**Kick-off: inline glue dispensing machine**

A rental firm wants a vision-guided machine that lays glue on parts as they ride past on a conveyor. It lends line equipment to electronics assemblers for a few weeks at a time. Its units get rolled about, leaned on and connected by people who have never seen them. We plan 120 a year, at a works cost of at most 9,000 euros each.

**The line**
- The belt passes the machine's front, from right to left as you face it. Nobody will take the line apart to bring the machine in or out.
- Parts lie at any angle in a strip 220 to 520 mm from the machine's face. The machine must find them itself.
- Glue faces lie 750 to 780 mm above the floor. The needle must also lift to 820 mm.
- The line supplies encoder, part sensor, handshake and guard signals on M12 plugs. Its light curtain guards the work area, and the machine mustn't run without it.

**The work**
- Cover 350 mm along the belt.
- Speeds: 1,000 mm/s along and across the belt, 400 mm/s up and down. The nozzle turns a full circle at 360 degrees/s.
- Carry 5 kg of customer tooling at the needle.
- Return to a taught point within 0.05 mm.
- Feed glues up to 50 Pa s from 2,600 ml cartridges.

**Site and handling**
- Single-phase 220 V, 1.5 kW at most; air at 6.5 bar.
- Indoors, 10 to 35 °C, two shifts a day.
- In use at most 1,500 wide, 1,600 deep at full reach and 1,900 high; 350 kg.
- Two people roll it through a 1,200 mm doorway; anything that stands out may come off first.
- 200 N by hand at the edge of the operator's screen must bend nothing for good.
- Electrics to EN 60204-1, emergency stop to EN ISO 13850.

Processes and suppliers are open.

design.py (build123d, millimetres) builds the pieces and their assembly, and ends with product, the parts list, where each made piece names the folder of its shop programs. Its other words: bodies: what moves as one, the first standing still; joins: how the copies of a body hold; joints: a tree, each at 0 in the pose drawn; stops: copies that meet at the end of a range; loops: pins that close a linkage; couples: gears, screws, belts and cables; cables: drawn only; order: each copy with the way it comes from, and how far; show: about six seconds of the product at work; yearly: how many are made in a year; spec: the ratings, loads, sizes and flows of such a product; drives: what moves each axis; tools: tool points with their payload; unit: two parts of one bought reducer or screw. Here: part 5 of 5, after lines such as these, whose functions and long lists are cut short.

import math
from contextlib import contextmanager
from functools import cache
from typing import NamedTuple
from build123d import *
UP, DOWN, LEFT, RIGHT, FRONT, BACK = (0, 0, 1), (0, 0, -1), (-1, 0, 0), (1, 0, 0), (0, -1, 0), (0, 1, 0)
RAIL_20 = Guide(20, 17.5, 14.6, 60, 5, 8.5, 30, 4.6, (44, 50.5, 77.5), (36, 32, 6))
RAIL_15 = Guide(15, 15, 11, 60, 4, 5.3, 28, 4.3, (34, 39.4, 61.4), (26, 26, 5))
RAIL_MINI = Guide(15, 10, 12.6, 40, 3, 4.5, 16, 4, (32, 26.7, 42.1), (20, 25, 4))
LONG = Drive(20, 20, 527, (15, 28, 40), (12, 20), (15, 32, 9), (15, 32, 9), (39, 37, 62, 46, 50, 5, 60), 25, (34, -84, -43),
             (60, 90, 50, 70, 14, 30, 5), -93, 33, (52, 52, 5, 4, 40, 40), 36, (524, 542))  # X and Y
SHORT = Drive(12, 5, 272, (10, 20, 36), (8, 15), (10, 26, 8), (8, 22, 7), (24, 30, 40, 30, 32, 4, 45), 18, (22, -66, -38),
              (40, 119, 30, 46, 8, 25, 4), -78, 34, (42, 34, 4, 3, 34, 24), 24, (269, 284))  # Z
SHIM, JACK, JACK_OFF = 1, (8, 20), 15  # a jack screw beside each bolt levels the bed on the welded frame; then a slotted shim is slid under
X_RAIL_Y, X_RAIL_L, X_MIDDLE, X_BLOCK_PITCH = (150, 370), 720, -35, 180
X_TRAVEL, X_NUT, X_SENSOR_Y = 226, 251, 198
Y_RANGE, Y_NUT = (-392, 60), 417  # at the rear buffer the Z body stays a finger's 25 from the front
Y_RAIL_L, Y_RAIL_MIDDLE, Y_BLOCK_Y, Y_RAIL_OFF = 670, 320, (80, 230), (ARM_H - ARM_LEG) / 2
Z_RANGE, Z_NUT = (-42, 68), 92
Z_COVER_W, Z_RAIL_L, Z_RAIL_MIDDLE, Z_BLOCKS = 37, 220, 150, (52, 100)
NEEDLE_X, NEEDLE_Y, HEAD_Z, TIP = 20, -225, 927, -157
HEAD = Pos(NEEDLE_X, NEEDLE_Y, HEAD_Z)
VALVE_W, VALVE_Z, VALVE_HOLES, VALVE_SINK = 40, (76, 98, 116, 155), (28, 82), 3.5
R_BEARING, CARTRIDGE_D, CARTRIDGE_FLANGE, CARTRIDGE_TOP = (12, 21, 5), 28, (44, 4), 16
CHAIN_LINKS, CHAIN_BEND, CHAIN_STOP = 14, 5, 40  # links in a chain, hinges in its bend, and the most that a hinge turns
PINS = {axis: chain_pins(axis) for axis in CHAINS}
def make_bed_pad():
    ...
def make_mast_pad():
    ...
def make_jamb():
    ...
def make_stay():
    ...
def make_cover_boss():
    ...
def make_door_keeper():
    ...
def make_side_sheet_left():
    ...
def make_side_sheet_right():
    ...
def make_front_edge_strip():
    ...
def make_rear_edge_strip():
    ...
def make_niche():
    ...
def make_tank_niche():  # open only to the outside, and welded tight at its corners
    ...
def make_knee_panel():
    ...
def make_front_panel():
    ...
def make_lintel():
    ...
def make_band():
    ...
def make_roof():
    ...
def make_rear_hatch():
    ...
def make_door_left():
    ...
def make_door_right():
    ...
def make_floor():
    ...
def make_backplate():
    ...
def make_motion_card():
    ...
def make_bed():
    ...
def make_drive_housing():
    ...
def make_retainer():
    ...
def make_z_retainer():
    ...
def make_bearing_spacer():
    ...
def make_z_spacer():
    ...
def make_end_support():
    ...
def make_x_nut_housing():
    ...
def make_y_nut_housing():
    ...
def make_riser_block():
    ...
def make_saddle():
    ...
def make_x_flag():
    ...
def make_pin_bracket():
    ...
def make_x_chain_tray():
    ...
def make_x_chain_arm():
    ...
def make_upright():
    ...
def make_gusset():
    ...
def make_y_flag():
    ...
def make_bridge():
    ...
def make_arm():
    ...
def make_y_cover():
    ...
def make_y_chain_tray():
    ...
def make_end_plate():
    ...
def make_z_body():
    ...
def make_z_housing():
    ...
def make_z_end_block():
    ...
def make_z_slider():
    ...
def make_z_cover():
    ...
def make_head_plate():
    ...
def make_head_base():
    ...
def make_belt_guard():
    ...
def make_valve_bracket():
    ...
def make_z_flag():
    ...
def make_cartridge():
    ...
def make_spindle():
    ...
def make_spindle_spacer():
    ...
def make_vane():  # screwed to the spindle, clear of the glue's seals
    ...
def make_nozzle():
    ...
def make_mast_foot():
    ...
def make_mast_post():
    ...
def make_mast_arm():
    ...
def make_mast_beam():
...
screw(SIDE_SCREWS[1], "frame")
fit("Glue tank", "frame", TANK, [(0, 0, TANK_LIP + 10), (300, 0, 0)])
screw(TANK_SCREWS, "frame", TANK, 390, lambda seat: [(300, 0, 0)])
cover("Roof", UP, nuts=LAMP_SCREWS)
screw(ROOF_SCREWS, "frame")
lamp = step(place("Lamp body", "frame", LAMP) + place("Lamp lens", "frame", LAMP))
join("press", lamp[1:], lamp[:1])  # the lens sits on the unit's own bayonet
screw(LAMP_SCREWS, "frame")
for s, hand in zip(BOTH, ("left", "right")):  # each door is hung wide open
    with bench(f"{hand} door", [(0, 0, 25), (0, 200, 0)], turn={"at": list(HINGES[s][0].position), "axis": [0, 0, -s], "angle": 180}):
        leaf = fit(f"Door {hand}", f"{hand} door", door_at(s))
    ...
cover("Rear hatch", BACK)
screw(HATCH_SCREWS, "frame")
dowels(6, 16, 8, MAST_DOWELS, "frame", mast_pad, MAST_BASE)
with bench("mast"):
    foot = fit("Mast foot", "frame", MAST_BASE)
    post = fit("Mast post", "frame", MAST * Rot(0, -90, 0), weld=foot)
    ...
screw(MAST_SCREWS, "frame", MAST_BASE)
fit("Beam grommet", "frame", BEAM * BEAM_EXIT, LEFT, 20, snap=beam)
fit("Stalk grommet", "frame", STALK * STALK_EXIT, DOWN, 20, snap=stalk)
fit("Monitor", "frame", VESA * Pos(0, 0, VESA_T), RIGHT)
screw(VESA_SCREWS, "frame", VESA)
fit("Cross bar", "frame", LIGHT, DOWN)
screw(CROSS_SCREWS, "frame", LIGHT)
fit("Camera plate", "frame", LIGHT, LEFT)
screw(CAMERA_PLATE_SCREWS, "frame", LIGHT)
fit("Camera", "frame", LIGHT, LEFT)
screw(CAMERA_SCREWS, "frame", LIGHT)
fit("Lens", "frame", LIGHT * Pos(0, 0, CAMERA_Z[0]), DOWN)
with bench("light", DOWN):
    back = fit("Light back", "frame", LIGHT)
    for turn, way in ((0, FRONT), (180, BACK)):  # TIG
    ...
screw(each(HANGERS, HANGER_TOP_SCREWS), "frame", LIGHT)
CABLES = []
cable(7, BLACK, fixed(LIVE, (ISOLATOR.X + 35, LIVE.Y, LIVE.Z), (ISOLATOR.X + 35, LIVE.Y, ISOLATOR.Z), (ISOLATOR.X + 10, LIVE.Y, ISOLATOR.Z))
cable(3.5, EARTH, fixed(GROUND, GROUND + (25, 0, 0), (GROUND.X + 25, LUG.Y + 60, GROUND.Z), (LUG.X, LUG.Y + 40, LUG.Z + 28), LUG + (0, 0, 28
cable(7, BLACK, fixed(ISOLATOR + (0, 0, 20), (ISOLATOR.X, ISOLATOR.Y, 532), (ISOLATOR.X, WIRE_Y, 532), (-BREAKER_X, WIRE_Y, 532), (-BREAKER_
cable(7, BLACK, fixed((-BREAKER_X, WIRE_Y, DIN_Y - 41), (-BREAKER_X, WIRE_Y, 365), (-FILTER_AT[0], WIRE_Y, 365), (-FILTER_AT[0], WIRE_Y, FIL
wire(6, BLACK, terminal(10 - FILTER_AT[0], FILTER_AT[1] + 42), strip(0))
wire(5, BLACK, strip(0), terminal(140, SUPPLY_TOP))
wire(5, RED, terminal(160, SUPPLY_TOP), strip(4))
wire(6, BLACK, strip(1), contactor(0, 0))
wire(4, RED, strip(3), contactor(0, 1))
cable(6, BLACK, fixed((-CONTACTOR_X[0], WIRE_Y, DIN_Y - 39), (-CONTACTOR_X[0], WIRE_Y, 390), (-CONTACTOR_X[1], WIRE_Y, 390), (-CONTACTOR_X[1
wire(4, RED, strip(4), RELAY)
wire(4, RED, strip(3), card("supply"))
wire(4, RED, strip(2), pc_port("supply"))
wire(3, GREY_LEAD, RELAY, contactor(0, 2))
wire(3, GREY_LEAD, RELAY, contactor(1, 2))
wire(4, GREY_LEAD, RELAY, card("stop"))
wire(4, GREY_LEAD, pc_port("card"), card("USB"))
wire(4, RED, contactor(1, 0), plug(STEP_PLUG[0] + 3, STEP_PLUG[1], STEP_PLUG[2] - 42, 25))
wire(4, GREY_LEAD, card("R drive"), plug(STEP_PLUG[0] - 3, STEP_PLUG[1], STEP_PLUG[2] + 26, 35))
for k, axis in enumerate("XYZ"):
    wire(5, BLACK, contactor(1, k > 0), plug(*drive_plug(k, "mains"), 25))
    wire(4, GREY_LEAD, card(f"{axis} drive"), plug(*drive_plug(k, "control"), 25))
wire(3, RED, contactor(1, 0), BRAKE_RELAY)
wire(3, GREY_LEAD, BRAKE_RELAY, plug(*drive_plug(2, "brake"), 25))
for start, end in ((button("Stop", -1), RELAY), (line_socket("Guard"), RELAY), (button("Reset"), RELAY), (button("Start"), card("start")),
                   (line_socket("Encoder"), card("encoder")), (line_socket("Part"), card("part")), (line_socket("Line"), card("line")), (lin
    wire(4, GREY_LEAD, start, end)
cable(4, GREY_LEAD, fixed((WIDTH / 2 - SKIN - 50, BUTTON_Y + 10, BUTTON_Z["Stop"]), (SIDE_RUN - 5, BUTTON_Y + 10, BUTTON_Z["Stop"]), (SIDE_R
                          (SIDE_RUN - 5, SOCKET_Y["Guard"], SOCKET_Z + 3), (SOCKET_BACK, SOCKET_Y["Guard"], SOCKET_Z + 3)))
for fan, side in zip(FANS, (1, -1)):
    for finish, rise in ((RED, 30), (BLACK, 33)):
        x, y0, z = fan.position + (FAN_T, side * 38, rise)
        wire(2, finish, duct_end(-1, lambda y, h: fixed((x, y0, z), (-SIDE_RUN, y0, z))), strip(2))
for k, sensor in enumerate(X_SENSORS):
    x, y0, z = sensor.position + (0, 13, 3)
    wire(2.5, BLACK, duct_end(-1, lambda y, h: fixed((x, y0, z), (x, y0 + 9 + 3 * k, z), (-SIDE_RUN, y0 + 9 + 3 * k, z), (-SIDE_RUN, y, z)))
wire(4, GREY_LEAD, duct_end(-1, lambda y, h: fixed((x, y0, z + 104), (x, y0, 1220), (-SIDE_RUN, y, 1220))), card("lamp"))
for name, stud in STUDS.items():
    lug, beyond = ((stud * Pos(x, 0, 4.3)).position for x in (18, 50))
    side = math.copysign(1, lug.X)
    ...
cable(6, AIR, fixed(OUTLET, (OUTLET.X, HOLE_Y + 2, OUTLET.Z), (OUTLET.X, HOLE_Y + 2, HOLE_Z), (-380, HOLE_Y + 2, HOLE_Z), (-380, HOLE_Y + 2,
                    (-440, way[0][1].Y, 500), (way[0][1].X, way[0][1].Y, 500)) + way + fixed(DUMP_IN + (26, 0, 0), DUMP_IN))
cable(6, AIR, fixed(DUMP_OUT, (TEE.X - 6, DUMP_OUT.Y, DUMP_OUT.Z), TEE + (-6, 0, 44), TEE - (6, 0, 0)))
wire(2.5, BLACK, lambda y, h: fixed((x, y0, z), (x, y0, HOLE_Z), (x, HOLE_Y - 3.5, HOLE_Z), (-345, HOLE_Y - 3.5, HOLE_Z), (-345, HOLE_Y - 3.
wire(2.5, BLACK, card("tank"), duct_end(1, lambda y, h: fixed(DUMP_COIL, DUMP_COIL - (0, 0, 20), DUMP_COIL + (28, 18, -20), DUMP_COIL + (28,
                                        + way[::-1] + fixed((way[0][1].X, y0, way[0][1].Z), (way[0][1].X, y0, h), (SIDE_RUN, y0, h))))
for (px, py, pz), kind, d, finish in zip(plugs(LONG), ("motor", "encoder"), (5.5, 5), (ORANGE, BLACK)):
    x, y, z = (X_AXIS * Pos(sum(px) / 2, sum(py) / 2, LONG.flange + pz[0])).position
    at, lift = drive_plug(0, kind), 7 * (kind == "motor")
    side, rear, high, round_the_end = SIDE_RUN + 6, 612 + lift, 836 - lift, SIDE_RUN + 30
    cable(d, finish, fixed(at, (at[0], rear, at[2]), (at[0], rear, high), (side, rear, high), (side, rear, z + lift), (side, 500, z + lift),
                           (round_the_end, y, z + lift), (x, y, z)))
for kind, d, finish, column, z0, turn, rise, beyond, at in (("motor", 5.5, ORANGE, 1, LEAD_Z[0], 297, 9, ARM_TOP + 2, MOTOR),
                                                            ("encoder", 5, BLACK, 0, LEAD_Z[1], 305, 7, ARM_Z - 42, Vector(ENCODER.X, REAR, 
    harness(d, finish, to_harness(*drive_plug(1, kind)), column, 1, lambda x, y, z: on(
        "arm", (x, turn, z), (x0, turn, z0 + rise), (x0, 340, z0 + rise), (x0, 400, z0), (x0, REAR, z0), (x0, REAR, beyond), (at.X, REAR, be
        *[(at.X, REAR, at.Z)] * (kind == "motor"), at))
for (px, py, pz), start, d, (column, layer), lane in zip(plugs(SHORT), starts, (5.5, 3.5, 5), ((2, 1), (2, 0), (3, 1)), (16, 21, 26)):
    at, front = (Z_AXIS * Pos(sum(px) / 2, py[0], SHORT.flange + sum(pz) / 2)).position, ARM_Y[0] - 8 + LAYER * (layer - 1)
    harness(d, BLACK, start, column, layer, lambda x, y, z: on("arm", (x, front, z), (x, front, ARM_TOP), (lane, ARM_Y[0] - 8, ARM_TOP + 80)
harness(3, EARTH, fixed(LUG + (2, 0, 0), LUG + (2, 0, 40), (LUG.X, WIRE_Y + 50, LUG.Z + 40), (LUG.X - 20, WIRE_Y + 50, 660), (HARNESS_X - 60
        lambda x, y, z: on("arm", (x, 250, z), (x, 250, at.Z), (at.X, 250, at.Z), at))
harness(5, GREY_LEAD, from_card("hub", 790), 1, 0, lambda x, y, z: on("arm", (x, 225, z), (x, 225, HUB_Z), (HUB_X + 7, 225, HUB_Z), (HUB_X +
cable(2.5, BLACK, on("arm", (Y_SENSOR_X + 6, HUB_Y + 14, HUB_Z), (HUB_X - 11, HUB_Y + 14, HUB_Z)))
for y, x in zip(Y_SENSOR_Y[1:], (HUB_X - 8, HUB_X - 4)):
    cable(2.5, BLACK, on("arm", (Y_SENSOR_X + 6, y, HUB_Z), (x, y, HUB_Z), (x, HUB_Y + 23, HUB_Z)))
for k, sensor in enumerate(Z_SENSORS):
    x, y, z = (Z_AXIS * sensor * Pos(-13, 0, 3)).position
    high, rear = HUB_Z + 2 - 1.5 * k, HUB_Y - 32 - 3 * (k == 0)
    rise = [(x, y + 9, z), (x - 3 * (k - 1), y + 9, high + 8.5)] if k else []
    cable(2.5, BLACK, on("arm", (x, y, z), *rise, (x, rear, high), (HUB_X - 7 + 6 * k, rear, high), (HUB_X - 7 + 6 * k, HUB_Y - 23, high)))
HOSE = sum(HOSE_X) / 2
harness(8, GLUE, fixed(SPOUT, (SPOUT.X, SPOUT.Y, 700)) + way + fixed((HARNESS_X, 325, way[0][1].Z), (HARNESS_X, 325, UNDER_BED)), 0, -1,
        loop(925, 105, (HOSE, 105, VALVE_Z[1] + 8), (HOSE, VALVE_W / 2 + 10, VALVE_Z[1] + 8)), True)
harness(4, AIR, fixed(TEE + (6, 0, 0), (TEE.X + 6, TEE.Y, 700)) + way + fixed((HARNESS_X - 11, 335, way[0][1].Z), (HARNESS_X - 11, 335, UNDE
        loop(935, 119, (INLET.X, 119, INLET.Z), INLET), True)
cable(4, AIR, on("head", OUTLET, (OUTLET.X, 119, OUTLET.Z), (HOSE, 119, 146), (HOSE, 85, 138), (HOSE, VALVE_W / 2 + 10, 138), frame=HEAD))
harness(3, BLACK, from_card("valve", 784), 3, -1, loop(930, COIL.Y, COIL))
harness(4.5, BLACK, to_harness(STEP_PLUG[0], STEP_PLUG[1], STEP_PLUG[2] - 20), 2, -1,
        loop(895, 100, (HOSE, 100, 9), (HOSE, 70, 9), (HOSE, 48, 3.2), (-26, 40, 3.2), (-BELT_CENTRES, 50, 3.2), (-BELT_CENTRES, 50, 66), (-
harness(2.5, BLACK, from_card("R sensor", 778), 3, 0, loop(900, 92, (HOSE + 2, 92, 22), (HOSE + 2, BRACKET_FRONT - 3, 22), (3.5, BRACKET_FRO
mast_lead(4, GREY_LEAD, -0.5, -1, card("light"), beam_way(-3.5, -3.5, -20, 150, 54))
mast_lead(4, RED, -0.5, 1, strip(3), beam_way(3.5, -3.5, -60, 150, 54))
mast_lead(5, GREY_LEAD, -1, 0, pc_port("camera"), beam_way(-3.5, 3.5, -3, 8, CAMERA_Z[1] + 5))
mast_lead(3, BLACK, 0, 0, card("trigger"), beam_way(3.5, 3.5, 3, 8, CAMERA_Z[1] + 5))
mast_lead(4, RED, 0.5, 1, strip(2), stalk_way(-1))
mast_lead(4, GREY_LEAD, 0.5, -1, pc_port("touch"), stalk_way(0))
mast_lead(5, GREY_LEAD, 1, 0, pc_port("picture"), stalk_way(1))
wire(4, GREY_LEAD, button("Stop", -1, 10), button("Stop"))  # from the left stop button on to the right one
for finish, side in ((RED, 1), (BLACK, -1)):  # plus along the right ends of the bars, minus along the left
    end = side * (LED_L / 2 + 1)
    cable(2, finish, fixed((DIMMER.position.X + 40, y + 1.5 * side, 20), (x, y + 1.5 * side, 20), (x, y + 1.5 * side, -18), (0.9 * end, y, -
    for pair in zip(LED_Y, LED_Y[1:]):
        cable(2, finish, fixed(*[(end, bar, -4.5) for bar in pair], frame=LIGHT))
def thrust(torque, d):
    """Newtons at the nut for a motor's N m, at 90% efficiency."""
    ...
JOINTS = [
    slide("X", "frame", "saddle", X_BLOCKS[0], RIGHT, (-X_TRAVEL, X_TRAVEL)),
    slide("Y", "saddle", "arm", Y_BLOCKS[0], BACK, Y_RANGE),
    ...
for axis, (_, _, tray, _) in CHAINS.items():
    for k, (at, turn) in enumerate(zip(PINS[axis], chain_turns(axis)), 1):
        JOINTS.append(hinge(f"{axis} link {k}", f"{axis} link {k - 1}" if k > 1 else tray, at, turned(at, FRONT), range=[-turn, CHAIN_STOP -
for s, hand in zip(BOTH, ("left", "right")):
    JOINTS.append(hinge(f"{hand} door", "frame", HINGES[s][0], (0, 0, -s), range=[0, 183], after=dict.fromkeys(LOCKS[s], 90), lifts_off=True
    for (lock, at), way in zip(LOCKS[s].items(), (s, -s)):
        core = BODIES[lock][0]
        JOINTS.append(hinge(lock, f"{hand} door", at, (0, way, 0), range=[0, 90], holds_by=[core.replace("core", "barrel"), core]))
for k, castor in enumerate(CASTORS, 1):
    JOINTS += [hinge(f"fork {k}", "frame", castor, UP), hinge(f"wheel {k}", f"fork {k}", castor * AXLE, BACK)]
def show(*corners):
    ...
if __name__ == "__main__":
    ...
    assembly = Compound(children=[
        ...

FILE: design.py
        *[p * make_bed_pad() for p in AT["Bed pad"]],  # Bed pad
        AT["Mast pad"][0] * make_mast_pad(),  # Mast pad-1
        *[p * make_door_keeper() for p in AT["Door keeper"]],  # Door keeper
        *[p * make_stay() for p in AT["Stay"]],  # Stay
        *[p * make_jamb() for p in AT["Jamb"]],  # Jamb
        *[p * make_cover_boss() for p in AT["Cover boss"]],  # Cover boss
        *[p * make_hinge_pin_half() for p in AT["Hinge pin half"]],  # Hinge pin half
        *[p * make_earth_stud() for p in AT["Earth stud"]],  # Earth stud
        *[p * make_toothed_washer() for p in AT["Toothed washer"]],  # Toothed washer
        *[p * make_earth_lug() for p in AT["Earth lug"]],  # Earth lug
        *[p * make_nut_m5() for p in AT["Nut M5"]],  # Nut M5
        *[p * make_rivet_nut() for p in AT["Rivet nut"]],  # Rivet nut
        *[p * make_tube_plug() for p in AT["Tube plug"]],  # Tube plug
        *[p * make_castor_plate() for p in AT["Castor plate"]],  # Castor plate
        *[p * make_castor_fork() for p in AT["Castor fork"]],  # Castor fork
        *[p * make_castor_wheel() for p in AT["Castor wheel"]],  # Castor wheel
        *[p * make_cap_screw(8, 14) for p in AT["Cap screw M8x14"]],  # Cap screw M8x14
        *[p * make_foot() for p in AT["Foot"]],  # Foot
        *[p * make_foot_pad() for p in AT["Foot pad"]],  # Foot pad
        *[p * make_foot_nut() for p in AT["Foot nut"]],  # Foot nut
        AT["Floor"][0] * make_floor(),  # Floor-1
        *[p * make_clinch_nut(5) for p in AT["Clinch nut M5"]],  # Clinch nut M5
        *[p * make_button_screw(5, 12) for p in AT["Button screw M5x12"]],  # Button screw M5x12
        AT["Backplate"][0] * make_backplate(),  # Backplate-1
        *[p * make_card_standoff() for p in AT["Card standoff"]],  # Card standoff
        *[p * make_clinch_nut(4) for p in AT["Clinch nut M4"]],  # Clinch nut M4
        AT["Motion card"][0] * make_motion_card(),  # Motion card-1
        *[p * make_button_screw(3, 8) for p in AT["Button screw M3x8"]],  # Button screw M3x8
        *[p * make_servo_drive() for p in AT["Servo drive"]],  # Servo drive
        AT["Stepper drive"][0] * make_stepper_drive(),  # Stepper drive-1
        AT["Power supply"][0] * make_power_supply(),  # Power supply-1
        AT["Mains filter"][0] * make_mains_filter(),  # Mains filter-1
        *[p * make_button_screw(4, 8) for p in AT["Button screw M4x8"]],  # Button screw M4x8
        AT["Wiring duct"][0] * make_wiring_duct(),  # Wiring duct-1
        AT["DIN rail"][0] * make_din_rail(),  # DIN rail-1
        AT["Circuit breaker"][0] * make_circuit_breaker(),  # Circuit breaker-1
        AT["Terminal strip"][0] * make_terminal_strip(),  # Terminal strip-1
        *[p * make_contactor() for p in AT["Contactor"]],  # Contactor
        AT["Safety relay"][0] * make_safety_relay(),  # Safety relay-1
        AT["Brake relay"][0] * make_brake_relay(),  # Brake relay-1
        *[p * make_button_screw(5, 8) for p in AT["Button screw M5x8"]],  # Button screw M5x8
        *[p * make_button_screw(5, 16) for p in AT["Button screw M5x16"]],  # Button screw M5x16
        AT["PC"][0] * make_pc(),  # PC-1
        AT["Bed"][0] * make_bed(),  # Bed-1
        *[p * make_set_screw(*JACK) for p in AT["Jack screw"]],  # Jack screw
        *[p * make_bed_shim() for p in AT["Bed shim"]],  # Bed shim
        *[p * make_cap_screw(8, 30) for p in AT["Cap screw M8x30"]],  # Cap screw M8x30
        *[p * make_guide_block(RAIL_20) for p in AT["X block"]],  # X block
        *[p * make_rail(RAIL_20, X_RAIL_L) for p in AT["X rail"]],  # X rail
        *[p * make_cap_screw(5, 20) for p in AT["Cap screw M5x20"]],  # Cap screw M5x20
        *[p * make_dowel(5, 16) for p in AT["Dowel 5x16"]],  # Dowel 5x16
        *[p * make_drive_housing() for p in AT["Drive housing"]],  # Drive housing
        *[p * make_inner_ring(LONG.fixed) for p in AT["Bearing 7002 inner"]],  # Bearing 7002 inner
        *[p * make_outer_ring(LONG.fixed) for p in AT["Bearing 7002 outer"]],  # Bearing 7002 outer
        *[p * make_retainer() for p in AT["Retainer"]],  # Retainer
        *[p * make_cap_screw(4, 12) for p in AT["Cap screw M4x12"]],  # Cap screw M4x12
        *[p * make_buffer(LONG) for p in AT["Buffer 36"]],  # Buffer 36
        *[p * make_cap_screw(5, 18) for p in AT["Cap screw M5x18"]],  # Cap screw M5x18
        *[p * make_ball_screw(LONG) for p in AT["Ball screw 20"]],  # Ball screw 20
        *[p * make_ball_nut(LONG) for p in AT["Ball nut 20"]],  # Ball nut 20
        *[p * make_bearing_spacer() for p in AT["Bearing spacer"]],  # Bearing spacer
        *[p * make_lock_nut(LONG) for p in AT["Lock nut M15"]],  # Lock nut M15
        *[p * make_coupling(LONG) for p in AT["Coupling 34"]],  # Coupling 34
        *[p * make_servo(LONG) for p in AT["Servo 60"]],  # Servo 60
        *[p * make_servo_shaft(LONG) for p in AT["Servo 60 shaft"]],  # Servo 60 shaft
        *[p * make_cap_screw(5, 14) for p in AT["Cap screw M5x14"]],  # Cap screw M5x14
        AT["X nut housing"][0] * make_x_nut_housing(),  # X nut housing-1
        *[p * make_end_support() for p in AT["End support"]],  # End support
        *[p * make_inner_ring(LONG.floating) for p in AT["Bearing 6002 inner"]],  # Bearing 6002 inner
        *[p * make_outer_ring(LONG.floating) for p in AT["Bearing 6002 outer"]],  # Bearing 6002 outer
        *[p * make_circlip(LONG) for p in AT["Circlip 15"]],  # Circlip 15
        *[p * make_cap_screw(5, 55) for p in AT["Cap screw M5x55"]],  # Cap screw M5x55
        *[p * make_slot_sensor() for p in AT["Slot sensor"]],  # Slot sensor
        *[p * make_button_screw(3, 12) for p in AT["Button screw M3x12"]],  # Button screw M3x12
        AT["Pin bracket"][0] * make_pin_bracket(),  # Pin bracket-1
        *[p * make_riser_block() for p in AT["Riser block"]],  # Riser block
        AT["Saddle"][0] * make_saddle(),  # Saddle-1
        *[p * make_dowel(6, 16) for p in AT["Dowel 6x16"]],  # Dowel 6x16
        AT["Upright"][0] * make_upright(),  # Upright-1
        *[p * make_cap_screw(6, 20) for p in AT["Cap screw M6x20"]],  # Cap screw M6x20
        *[p * make_gusset() for p in AT["Gusset"]],  # Gusset
        *[p * make_cap_screw(5, 16) for p in AT["Cap screw M5x16"]],  # Cap screw M5x16
        *[p * make_index_pin() for p in AT["Index pin"]],  # Index pin
        AT["X flag"][0] * make_x_flag(),  # X flag-1
        *[p * make_cap_screw(5, 60) for p in AT["Cap screw M5x60"]],  # Cap screw M5x60
        *[p * make_cap_screw(6, 18) for p in AT["Cap screw M6x18"]],  # Cap screw M6x18
        AT["X chain tray"][0] * make_x_chain_tray(),  # X chain tray-1
        *[p * make_chain_pin_end() for p in AT["Chain pin end"]],  # Chain pin end
        *[p * make_cap_screw(4, 30) for p in AT["Cap screw M4x30"]],  # Cap screw M4x30
        AT["X chain arm"][0] * make_x_chain_arm(),  # X chain arm-1
        *[p * make_chain_eye_end() for p in AT["Chain eye end"]],  # Chain eye end
        *[p * make_cap_screw(5, 12) for p in AT["Cap screw M5x12"]],  # Cap screw M5x12
        *[p * make_chain_link() for p in AT["Chain link"]],  # Chain link
        AT["Arm"][0] * make_arm(),  # Arm-1
        AT["Y nut housing"][0] * make_y_nut_housing(),  # Y nut housing-1
        AT["Y cover"][0] * make_y_cover(),  # Y cover-1
        *[p * make_guide_block(RAIL_15) for p in AT["Y block"]],  # Y block
        *[p * make_rail(RAIL_15, Y_RAIL_L) for p in AT["Y rail"]],  # Y rail
        *[p * make_cap_screw(4, 18) for p in AT["Cap screw M4x18"]],  # Cap screw M4x18
        *[p * make_flat_sensor() for p in AT["Flat sensor"]],  # Flat sensor
        *[p * make_button_screw(3, 10) for p in AT["Button screw M3x10"]],  # Button screw M3x10
        AT["Sensor hub"][0] * make_sensor_hub(),  # Sensor hub-1
        *[p * make_lead_clip() for p in AT["Lead clip"]],  # Lead clip
        AT["Y chain tray"][0] * make_y_chain_tray(),  # Y chain tray-1
        *[p * make_harness_clip() for p in AT["Harness clip"]],  # Harness clip
        *[p * make_cap_screw(4, 14) for p in AT["Cap screw M4x14"]],  # Cap screw M4x14
        AT["Y flag"][0] * make_y_flag(),  # Y flag-1
        AT["Bridge"][0] * make_bridge(),  # Bridge-1
        AT["Cable riser"][0] * make_cable_riser(),  # Cable riser-1
        AT["Knee panel"][0] * make_knee_panel(),  # Knee panel-1
        AT["Front panel"][0] * make_front_panel(),  # Front panel-1
        *[p * make_button_screw(6, 10) for p in AT["Button screw M6x10"]],  # Button screw M6x10
        AT["Lintel"][0] * make_lintel(),  # Lintel-1
        AT["Band"][0] * make_band(),  # Band-1
        AT["End plate"][0] * make_end_plate(),  # End plate-1
        AT["Z body"][0] * make_z_body(),  # Z body-1
        *[p * make_guide_block(RAIL_MINI) for p in AT["Z block"]],  # Z block
        AT["Z rail"][0] * make_rail(RAIL_MINI, Z_RAIL_L),  # Z rail-1
        *[p * make_cap_screw(3, 12) for p in AT["Cap screw M3x12"]],  # Cap screw M3x12
        AT["Z housing"][0] * make_z_housing(),  # Z housing-1
        *[p * make_inner_ring(SHORT.fixed) for p in AT["Bearing 7000 inner"]],  # Bearing 7000 inner
        *[p * make_outer_ring(SHORT.fixed) for p in AT["Bearing 7000 outer"]],  # Bearing 7000 outer
        AT["Z retainer"][0] * make_z_retainer(),  # Z retainer-1
        *[p * make_buffer(SHORT) for p in AT["Buffer 24"]],  # Buffer 24
        AT["Ball screw 12"][0] * make_ball_screw(SHORT),  # Ball screw 12-1
        AT["Ball nut 12"][0] * make_ball_nut(SHORT),  # Ball nut 12-1
        AT["Z spacer"][0] * make_z_spacer(),  # Z spacer-1
        AT["Lock nut M10"][0] * make_lock_nut(SHORT),  # Lock nut M10-1
        AT["Coupling 22"][0] * make_coupling(SHORT),  # Coupling 22-1
        AT["Servo 40"][0] * make_servo(SHORT),  # Servo 40-1
        AT["Servo 40 shaft"][0] * make_servo_shaft(SHORT),  # Servo 40 shaft-1
        *[p * make_cap_screw(3, 8) for p in AT["Cap screw M3x8"]],  # Cap screw M3x8
        AT["Z slider"][0] * make_z_slider(),  # Z slider-1
        *[p * make_cap_screw(4, 20) for p in AT["Cap screw M4x20"]],  # Cap screw M4x20
        AT["Z end block"][0] * make_z_end_block(),  # Z end block-1
        AT["Bearing 608 inner"][0] * make_inner_ring(SHORT.floating),  # Bearing 608 inner-1
        AT["Bearing 608 outer"][0] * make_outer_ring(SHORT.floating),  # Bearing 608 outer-1
        AT["Circlip 8"][0] * make_circlip(SHORT),  # Circlip 8-1
        AT["Z cover"][0] * make_z_cover(),  # Z cover-1
        *[p * make_button_screw(3, 6) for p in AT["Button screw M3x6"]],  # Button screw M3x6
        *[p * make_dowel(4, 14) for p in AT["Dowel 4x14"]],  # Dowel 4x14
        AT["Head plate"][0] * make_head_plate(),  # Head plate-1
        AT["Head base"][0] * make_head_base(),  # Head base-1
        *[p * make_solenoid_valve() for p in AT["Solenoid valve"]],  # Solenoid valve
        *[p * make_cap_screw(4, 25) for p in AT["Cap screw M4x25"]],  # Cap screw M4x25
        AT["Z flag"][0] * make_z_flag(),  # Z flag-1
        *[p * make_button_screw(4, 10) for p in AT["Button screw M4x10"]],  # Button screw M4x10
        AT["Stepper"][0] * make_stepper(),  # Stepper-1
        AT["Stepper shaft"][0] * make_stepper_shaft(),  # Stepper shaft-1
        AT["Motor pulley"][0] * make_motor_pulley(),  # Motor pulley-1
        *[p * make_set_screw(4, 5) for p in AT["Set screw"]],  # Set screw
        AT["Cartridge"][0] * make_cartridge(),  # Cartridge-1
        *[p * make_inner_ring(R_BEARING) for p in AT["Bearing 6801 inner"]],  # Bearing 6801 inner
        *[p * make_outer_ring(R_BEARING) for p in AT["Bearing 6801 outer"]],  # Bearing 6801 outer
        AT["Spindle"][0] * make_spindle(),  # Spindle-1
        AT["Vane"][0] * make_vane(),  # Vane-1
        *[p * make_button_screw(3, 4) for p in AT["Button screw M3x4"]],  # Button screw M3x4
        AT["Spindle spacer"][0] * make_spindle_spacer(),  # Spindle spacer-1
        AT["Spindle pulley"][0] * make_spindle_pulley(),  # Spindle pulley-1
        AT["Valve bracket"][0] * make_valve_bracket(),  # Valve bracket-1
        *[p * make_mount_stud_plate() for p in AT["Mount stud plate"]],  # Mount stud plate
        *[p * make_mount_rubber() for p in AT["Mount rubber"]],  # Mount rubber
        *[p * make_mount_nut_plate() for p in AT["Mount nut plate"]],  # Mount nut plate
        AT["Belt"][0] * make_belt(),  # Belt-1
        *[p * make_sealing_ring() for p in AT["Sealing ring"]],  # Sealing ring
        AT["Swivel body"][0] * make_swivel_body(),  # Swivel body-1
        AT["Swivel rotor"][0] * make_swivel_rotor(),  # Swivel rotor-1
        AT["Valve"][0] * make_valve(),  # Valve-1
        *[p * make_cap_screw(4, 40) for p in AT["Cap screw M4x40"]],  # Cap screw M4x40
        AT["Belt guard"][0] * make_belt_guard(),  # Belt guard-1
        AT["Nozzle"][0] * make_nozzle(),  # Nozzle-1
        AT["Luer adapter"][0] * make_luer_adapter(),  # Luer adapter-1
        AT["Needle"][0] * make_needle(),  # Needle-1
        AT["Side sheet left"][0] * make_side_sheet_left(),  # Side sheet left-1
        *[p * make_front_edge_strip() for p in AT["Front edge strip"]],  # Front edge strip
        *[p * make_rear_edge_strip() for p in AT["Rear edge strip"]],  # Rear edge strip
        AT["Niche"][0] * make_niche(),  # Niche-1
        AT["Niche grommet"][0] * make_niche_grommet(),  # Niche grommet-1
        *[p * make_fan() for p in AT["Fan"]],  # Fan
        AT["Filter regulator"][0] * make_filter_regulator(),  # Filter regulator-1
        AT["Isolator button"][0] * make_isolator_button(),  # Isolator button-1
        AT["Isolator contacts"][0] * make_contact_block(),  # Isolator contacts-1
        AT["Mains inlet"][0] * make_mains_inlet(),  # Mains inlet-1
        AT["Inlet boot"][0] * make_inlet_boot(),  # Inlet boot-1
        *[p * make_button_screw(6, 12) for p in AT["Button screw M6x12"]],  # Button screw M6x12
        AT["Side sheet right"][0] * make_side_sheet_right(),  # Side sheet right-1
        AT["Tank niche"][0] * make_tank_niche(),  # Tank niche-1
        AT["Tank grommet"][0] * make_tank_grommet(),  # Tank grommet-1
        *[p * make_stop_button() for p in AT["Stop button"]],  # Stop button
        *[p * make_contact_block() for p in AT["Stop contacts"]],  # Stop contacts
        AT["Reset button"][0] * make_push_button(),  # Reset button-1
        AT["Reset contacts"][0] * make_contact_block(),  # Reset contacts-1
        AT["Start button"][0] * make_push_button(),  # Start button-1
        AT["Start contacts"][0] * make_contact_block(),  # Start contacts-1
        AT["Encoder socket"][0] * make_panel_socket(),  # Encoder socket-1
        AT["Part socket"][0] * make_panel_socket(),  # Part socket-1
        AT["Line socket"][0] * make_panel_socket(),  # Line socket-1
        AT["Guard socket"][0] * make_panel_socket(),  # Guard socket-1
        AT["Network socket"][0] * make_panel_socket(),  # Network socket-1
        *[p * make_socket_nut() for p in AT["Socket nut"]],  # Socket nut
        AT["Glue tank"][0] * make_glue_tank(),  # Glue tank-1
        AT["Roof"][0] * make_roof(),  # Roof-1
        AT["Lamp body"][0] * make_lamp_body(),  # Lamp body-1
        AT["Lamp lens"][0] * make_lamp_lens(),  # Lamp lens-1
        AT["Door left"][0] * make_door_left(),  # Door left-1
        *[p * make_hinge_socket_half() for p in AT["Hinge socket half"]],  # Hinge socket half
        *[p * make_lock_barrel() for p in AT["Lock barrel"]],  # Lock barrel
        *[p * make_lock_core() for p in AT["Lock core"]],  # Lock core
        *[p * make_lock_nut_19() for p in AT["Lock nut 19"]],  # Lock nut 19
        *[p * make_lock_tongue() for p in AT["Lock tongue"]],  # Lock tongue
        AT["Door right"][0] * make_door_right(),  # Door right-1
        AT["Rear hatch"][0] * make_rear_hatch(),  # Rear hatch-1
        AT["Mast foot"][0] * make_mast_foot(),  # Mast foot-1
        AT["Mast post"][0] * make_mast_post(),  # Mast post-1
        AT["Mast arm"][0] * make_mast_arm(),  # Mast arm-1
        AT["Mast gusset"][0] * make_mast_gusset(),  # Mast gusset-1
        AT["Mast beam"][0] * make_mast_beam(),  # Mast beam-1
        AT["Beam cap"][0] * make_beam_cap(),  # Beam cap-1
        AT["Monitor stalk"][0] * make_monitor_stalk(),  # Monitor stalk-1
        AT["Monitor plate"][0] * make_monitor_plate(),  # Monitor plate-1
        *[p * make_cap_screw(8, 20) for p in AT["Cap screw M8x20"]],  # Cap screw M8x20
        AT["Beam grommet"][0] * make_beam_grommet(),  # Beam grommet-1
        AT["Stalk grommet"][0] * make_stalk_grommet(),  # Stalk grommet-1
        AT["Monitor"][0] * make_monitor(),  # Monitor-1
        *[p * make_button_screw(4, 12) for p in AT["Button screw M4x12"]],  # Button screw M4x12
        AT["Cross bar"][0] * make_cross_bar(),  # Cross bar-1
        AT["Camera plate"][0] * make_camera_plate(),  # Camera plate-1
        AT["Camera"][0] * make_camera(),  # Camera-1
        *[p * make_cap_screw(4, 16) for p in AT["Cap screw M4x16"]],  # Cap screw M4x16
        AT["Lens"][0] * make_lens(),  # Lens-1
        AT["Light back"][0] * make_light_back(),  # Light back-1
        *[p * make_light_rim() for p in AT["Light rim"]],  # Light rim
        *[p * make_light_standoff() for p in AT["Light standoff"]],  # Light standoff
        AT["Light grommet"][0] * make_light_grommet(),  # Light grommet-1
        *[p * make_hanger() for p in AT["Hanger"]],  # Hanger
        *[p * make_button_screw(6, 16) for p in AT["Button screw M6x16"]],  # Button screw M6x16
        AT["Dimmer"][0] * make_dimmer(),  # Dimmer-1
        *[p * make_led_bar() for p in AT["LED bar"]],  # LED bar
        AT["Light sleeve"][0] * make_light_sleeve(),  # Light sleeve-1
        AT["Diffuser"][0] * make_diffuser(),  # Diffuser-1
        *[p * make_cap_screw(5, 30) for p in AT["Cap screw M5x30"]],  # Cap screw M5x30
    ])

product = {
    "name": "Inline CCD glue dispenser",
    "yearly": 120,
    "pieces": PIECES,
    "bodies": BODIES,
    "joins": JOINS,
    "joints": JOINTS,
    "stops": [{"joint": axis, "at": at, "between": pair} for axis, at, pair in (
        ("X", X_TRAVEL, X["nut"] + X["near"]), ("X", -X_TRAVEL, X["nut"] + X["far"]),
        ("Y", Y_RANGE[0], Y["nut"] + Y["near"]), ("Y", Y_RANGE[1], Y["nut"] + Y["far"]),
        ("Z", Z_RANGE[1], Z["nut"] + Z["near"]), ("Z", Z_RANGE[0], slider + Z["far"]))],
    "loops": [{"between": [f"{axis} link {CHAIN_LINKS}", "saddle"], "at": list(pins[-1].position), "axis": turned(pins[0], BACK)} for axis, pins in PINS.items()],
    "couples": [
        {"follows": "X screw", "drive": "X", "ratio": -360 / LONG.lead, "between": X["screw"] + X["nut"], "unit": True},
        {"follows": "Y screw", "drive": "Y", "ratio": 360 / LONG.lead, "between": Y["screw"] + Y["nut"], "unit": True},
        {"follows": "Z screw", "drive": "Z", "ratio": -360 / SHORT.lead, "between": Z["screw"] + Z["nut"], "unit": True},
        {"follows": "R motor", "drive": "R", "between": small + large, "belt": belt[0]},
    ],
    "drives": [
        {"joint": "X", "by": X["motor"], "rated": thrust(1.27, LONG), "peak": thrust(3.8, LONG), "speed": 1000},
        {"joint": "Y", "by": Y["motor"], "rated": thrust(1.27, LONG), "peak": thrust(3.8, LONG), "speed": 1000},
        {"joint": "Z", "by": Z["motor"], "rated": thrust(0.32, SHORT), "peak": thrust(0.95, SHORT), "speed": 400, "brake": True},  # at 4800 rpm; the brake holds head and payload 4.8 times over
        {"joint": "R", "by": stepper, "rated": 2, "peak": 3, "speed": 360},  # what the belt carries; the stepper could give more
    ],
    "tools": [{"on": "Nozzle-1", "at": [NEEDLE_X, NEEDLE_Y, HEAD_Z + TIP], "payload_kg": 5}],
    "cables": CABLES,
    "order": BENCHES[0],
    "show": show((-3, 0, 55, 0), (-3, 0, -35, 0), (-3, -5, -35, -90), (3, -5, -35, 0), (3, 0, -35, 90), (-3, 0, -35, 170), (-3, 0, 55, 170), (0, 0, 0, 0)),
    "spec": {"size": [1389, 1276, 1710], "grams": 300000, "volts": 220, "watts": 1500,
             "flows": [{"of": "glue", "bar": 4, "in": list((HEAD * Pos(HOSE, VALVE_W / 2 + 8, VALVE_Z[1] + 8)).position), "out": [NEEDLE_X, NEEDLE_Y, HEAD_Z + TIP + 1], "bore": 0.6}]},
}
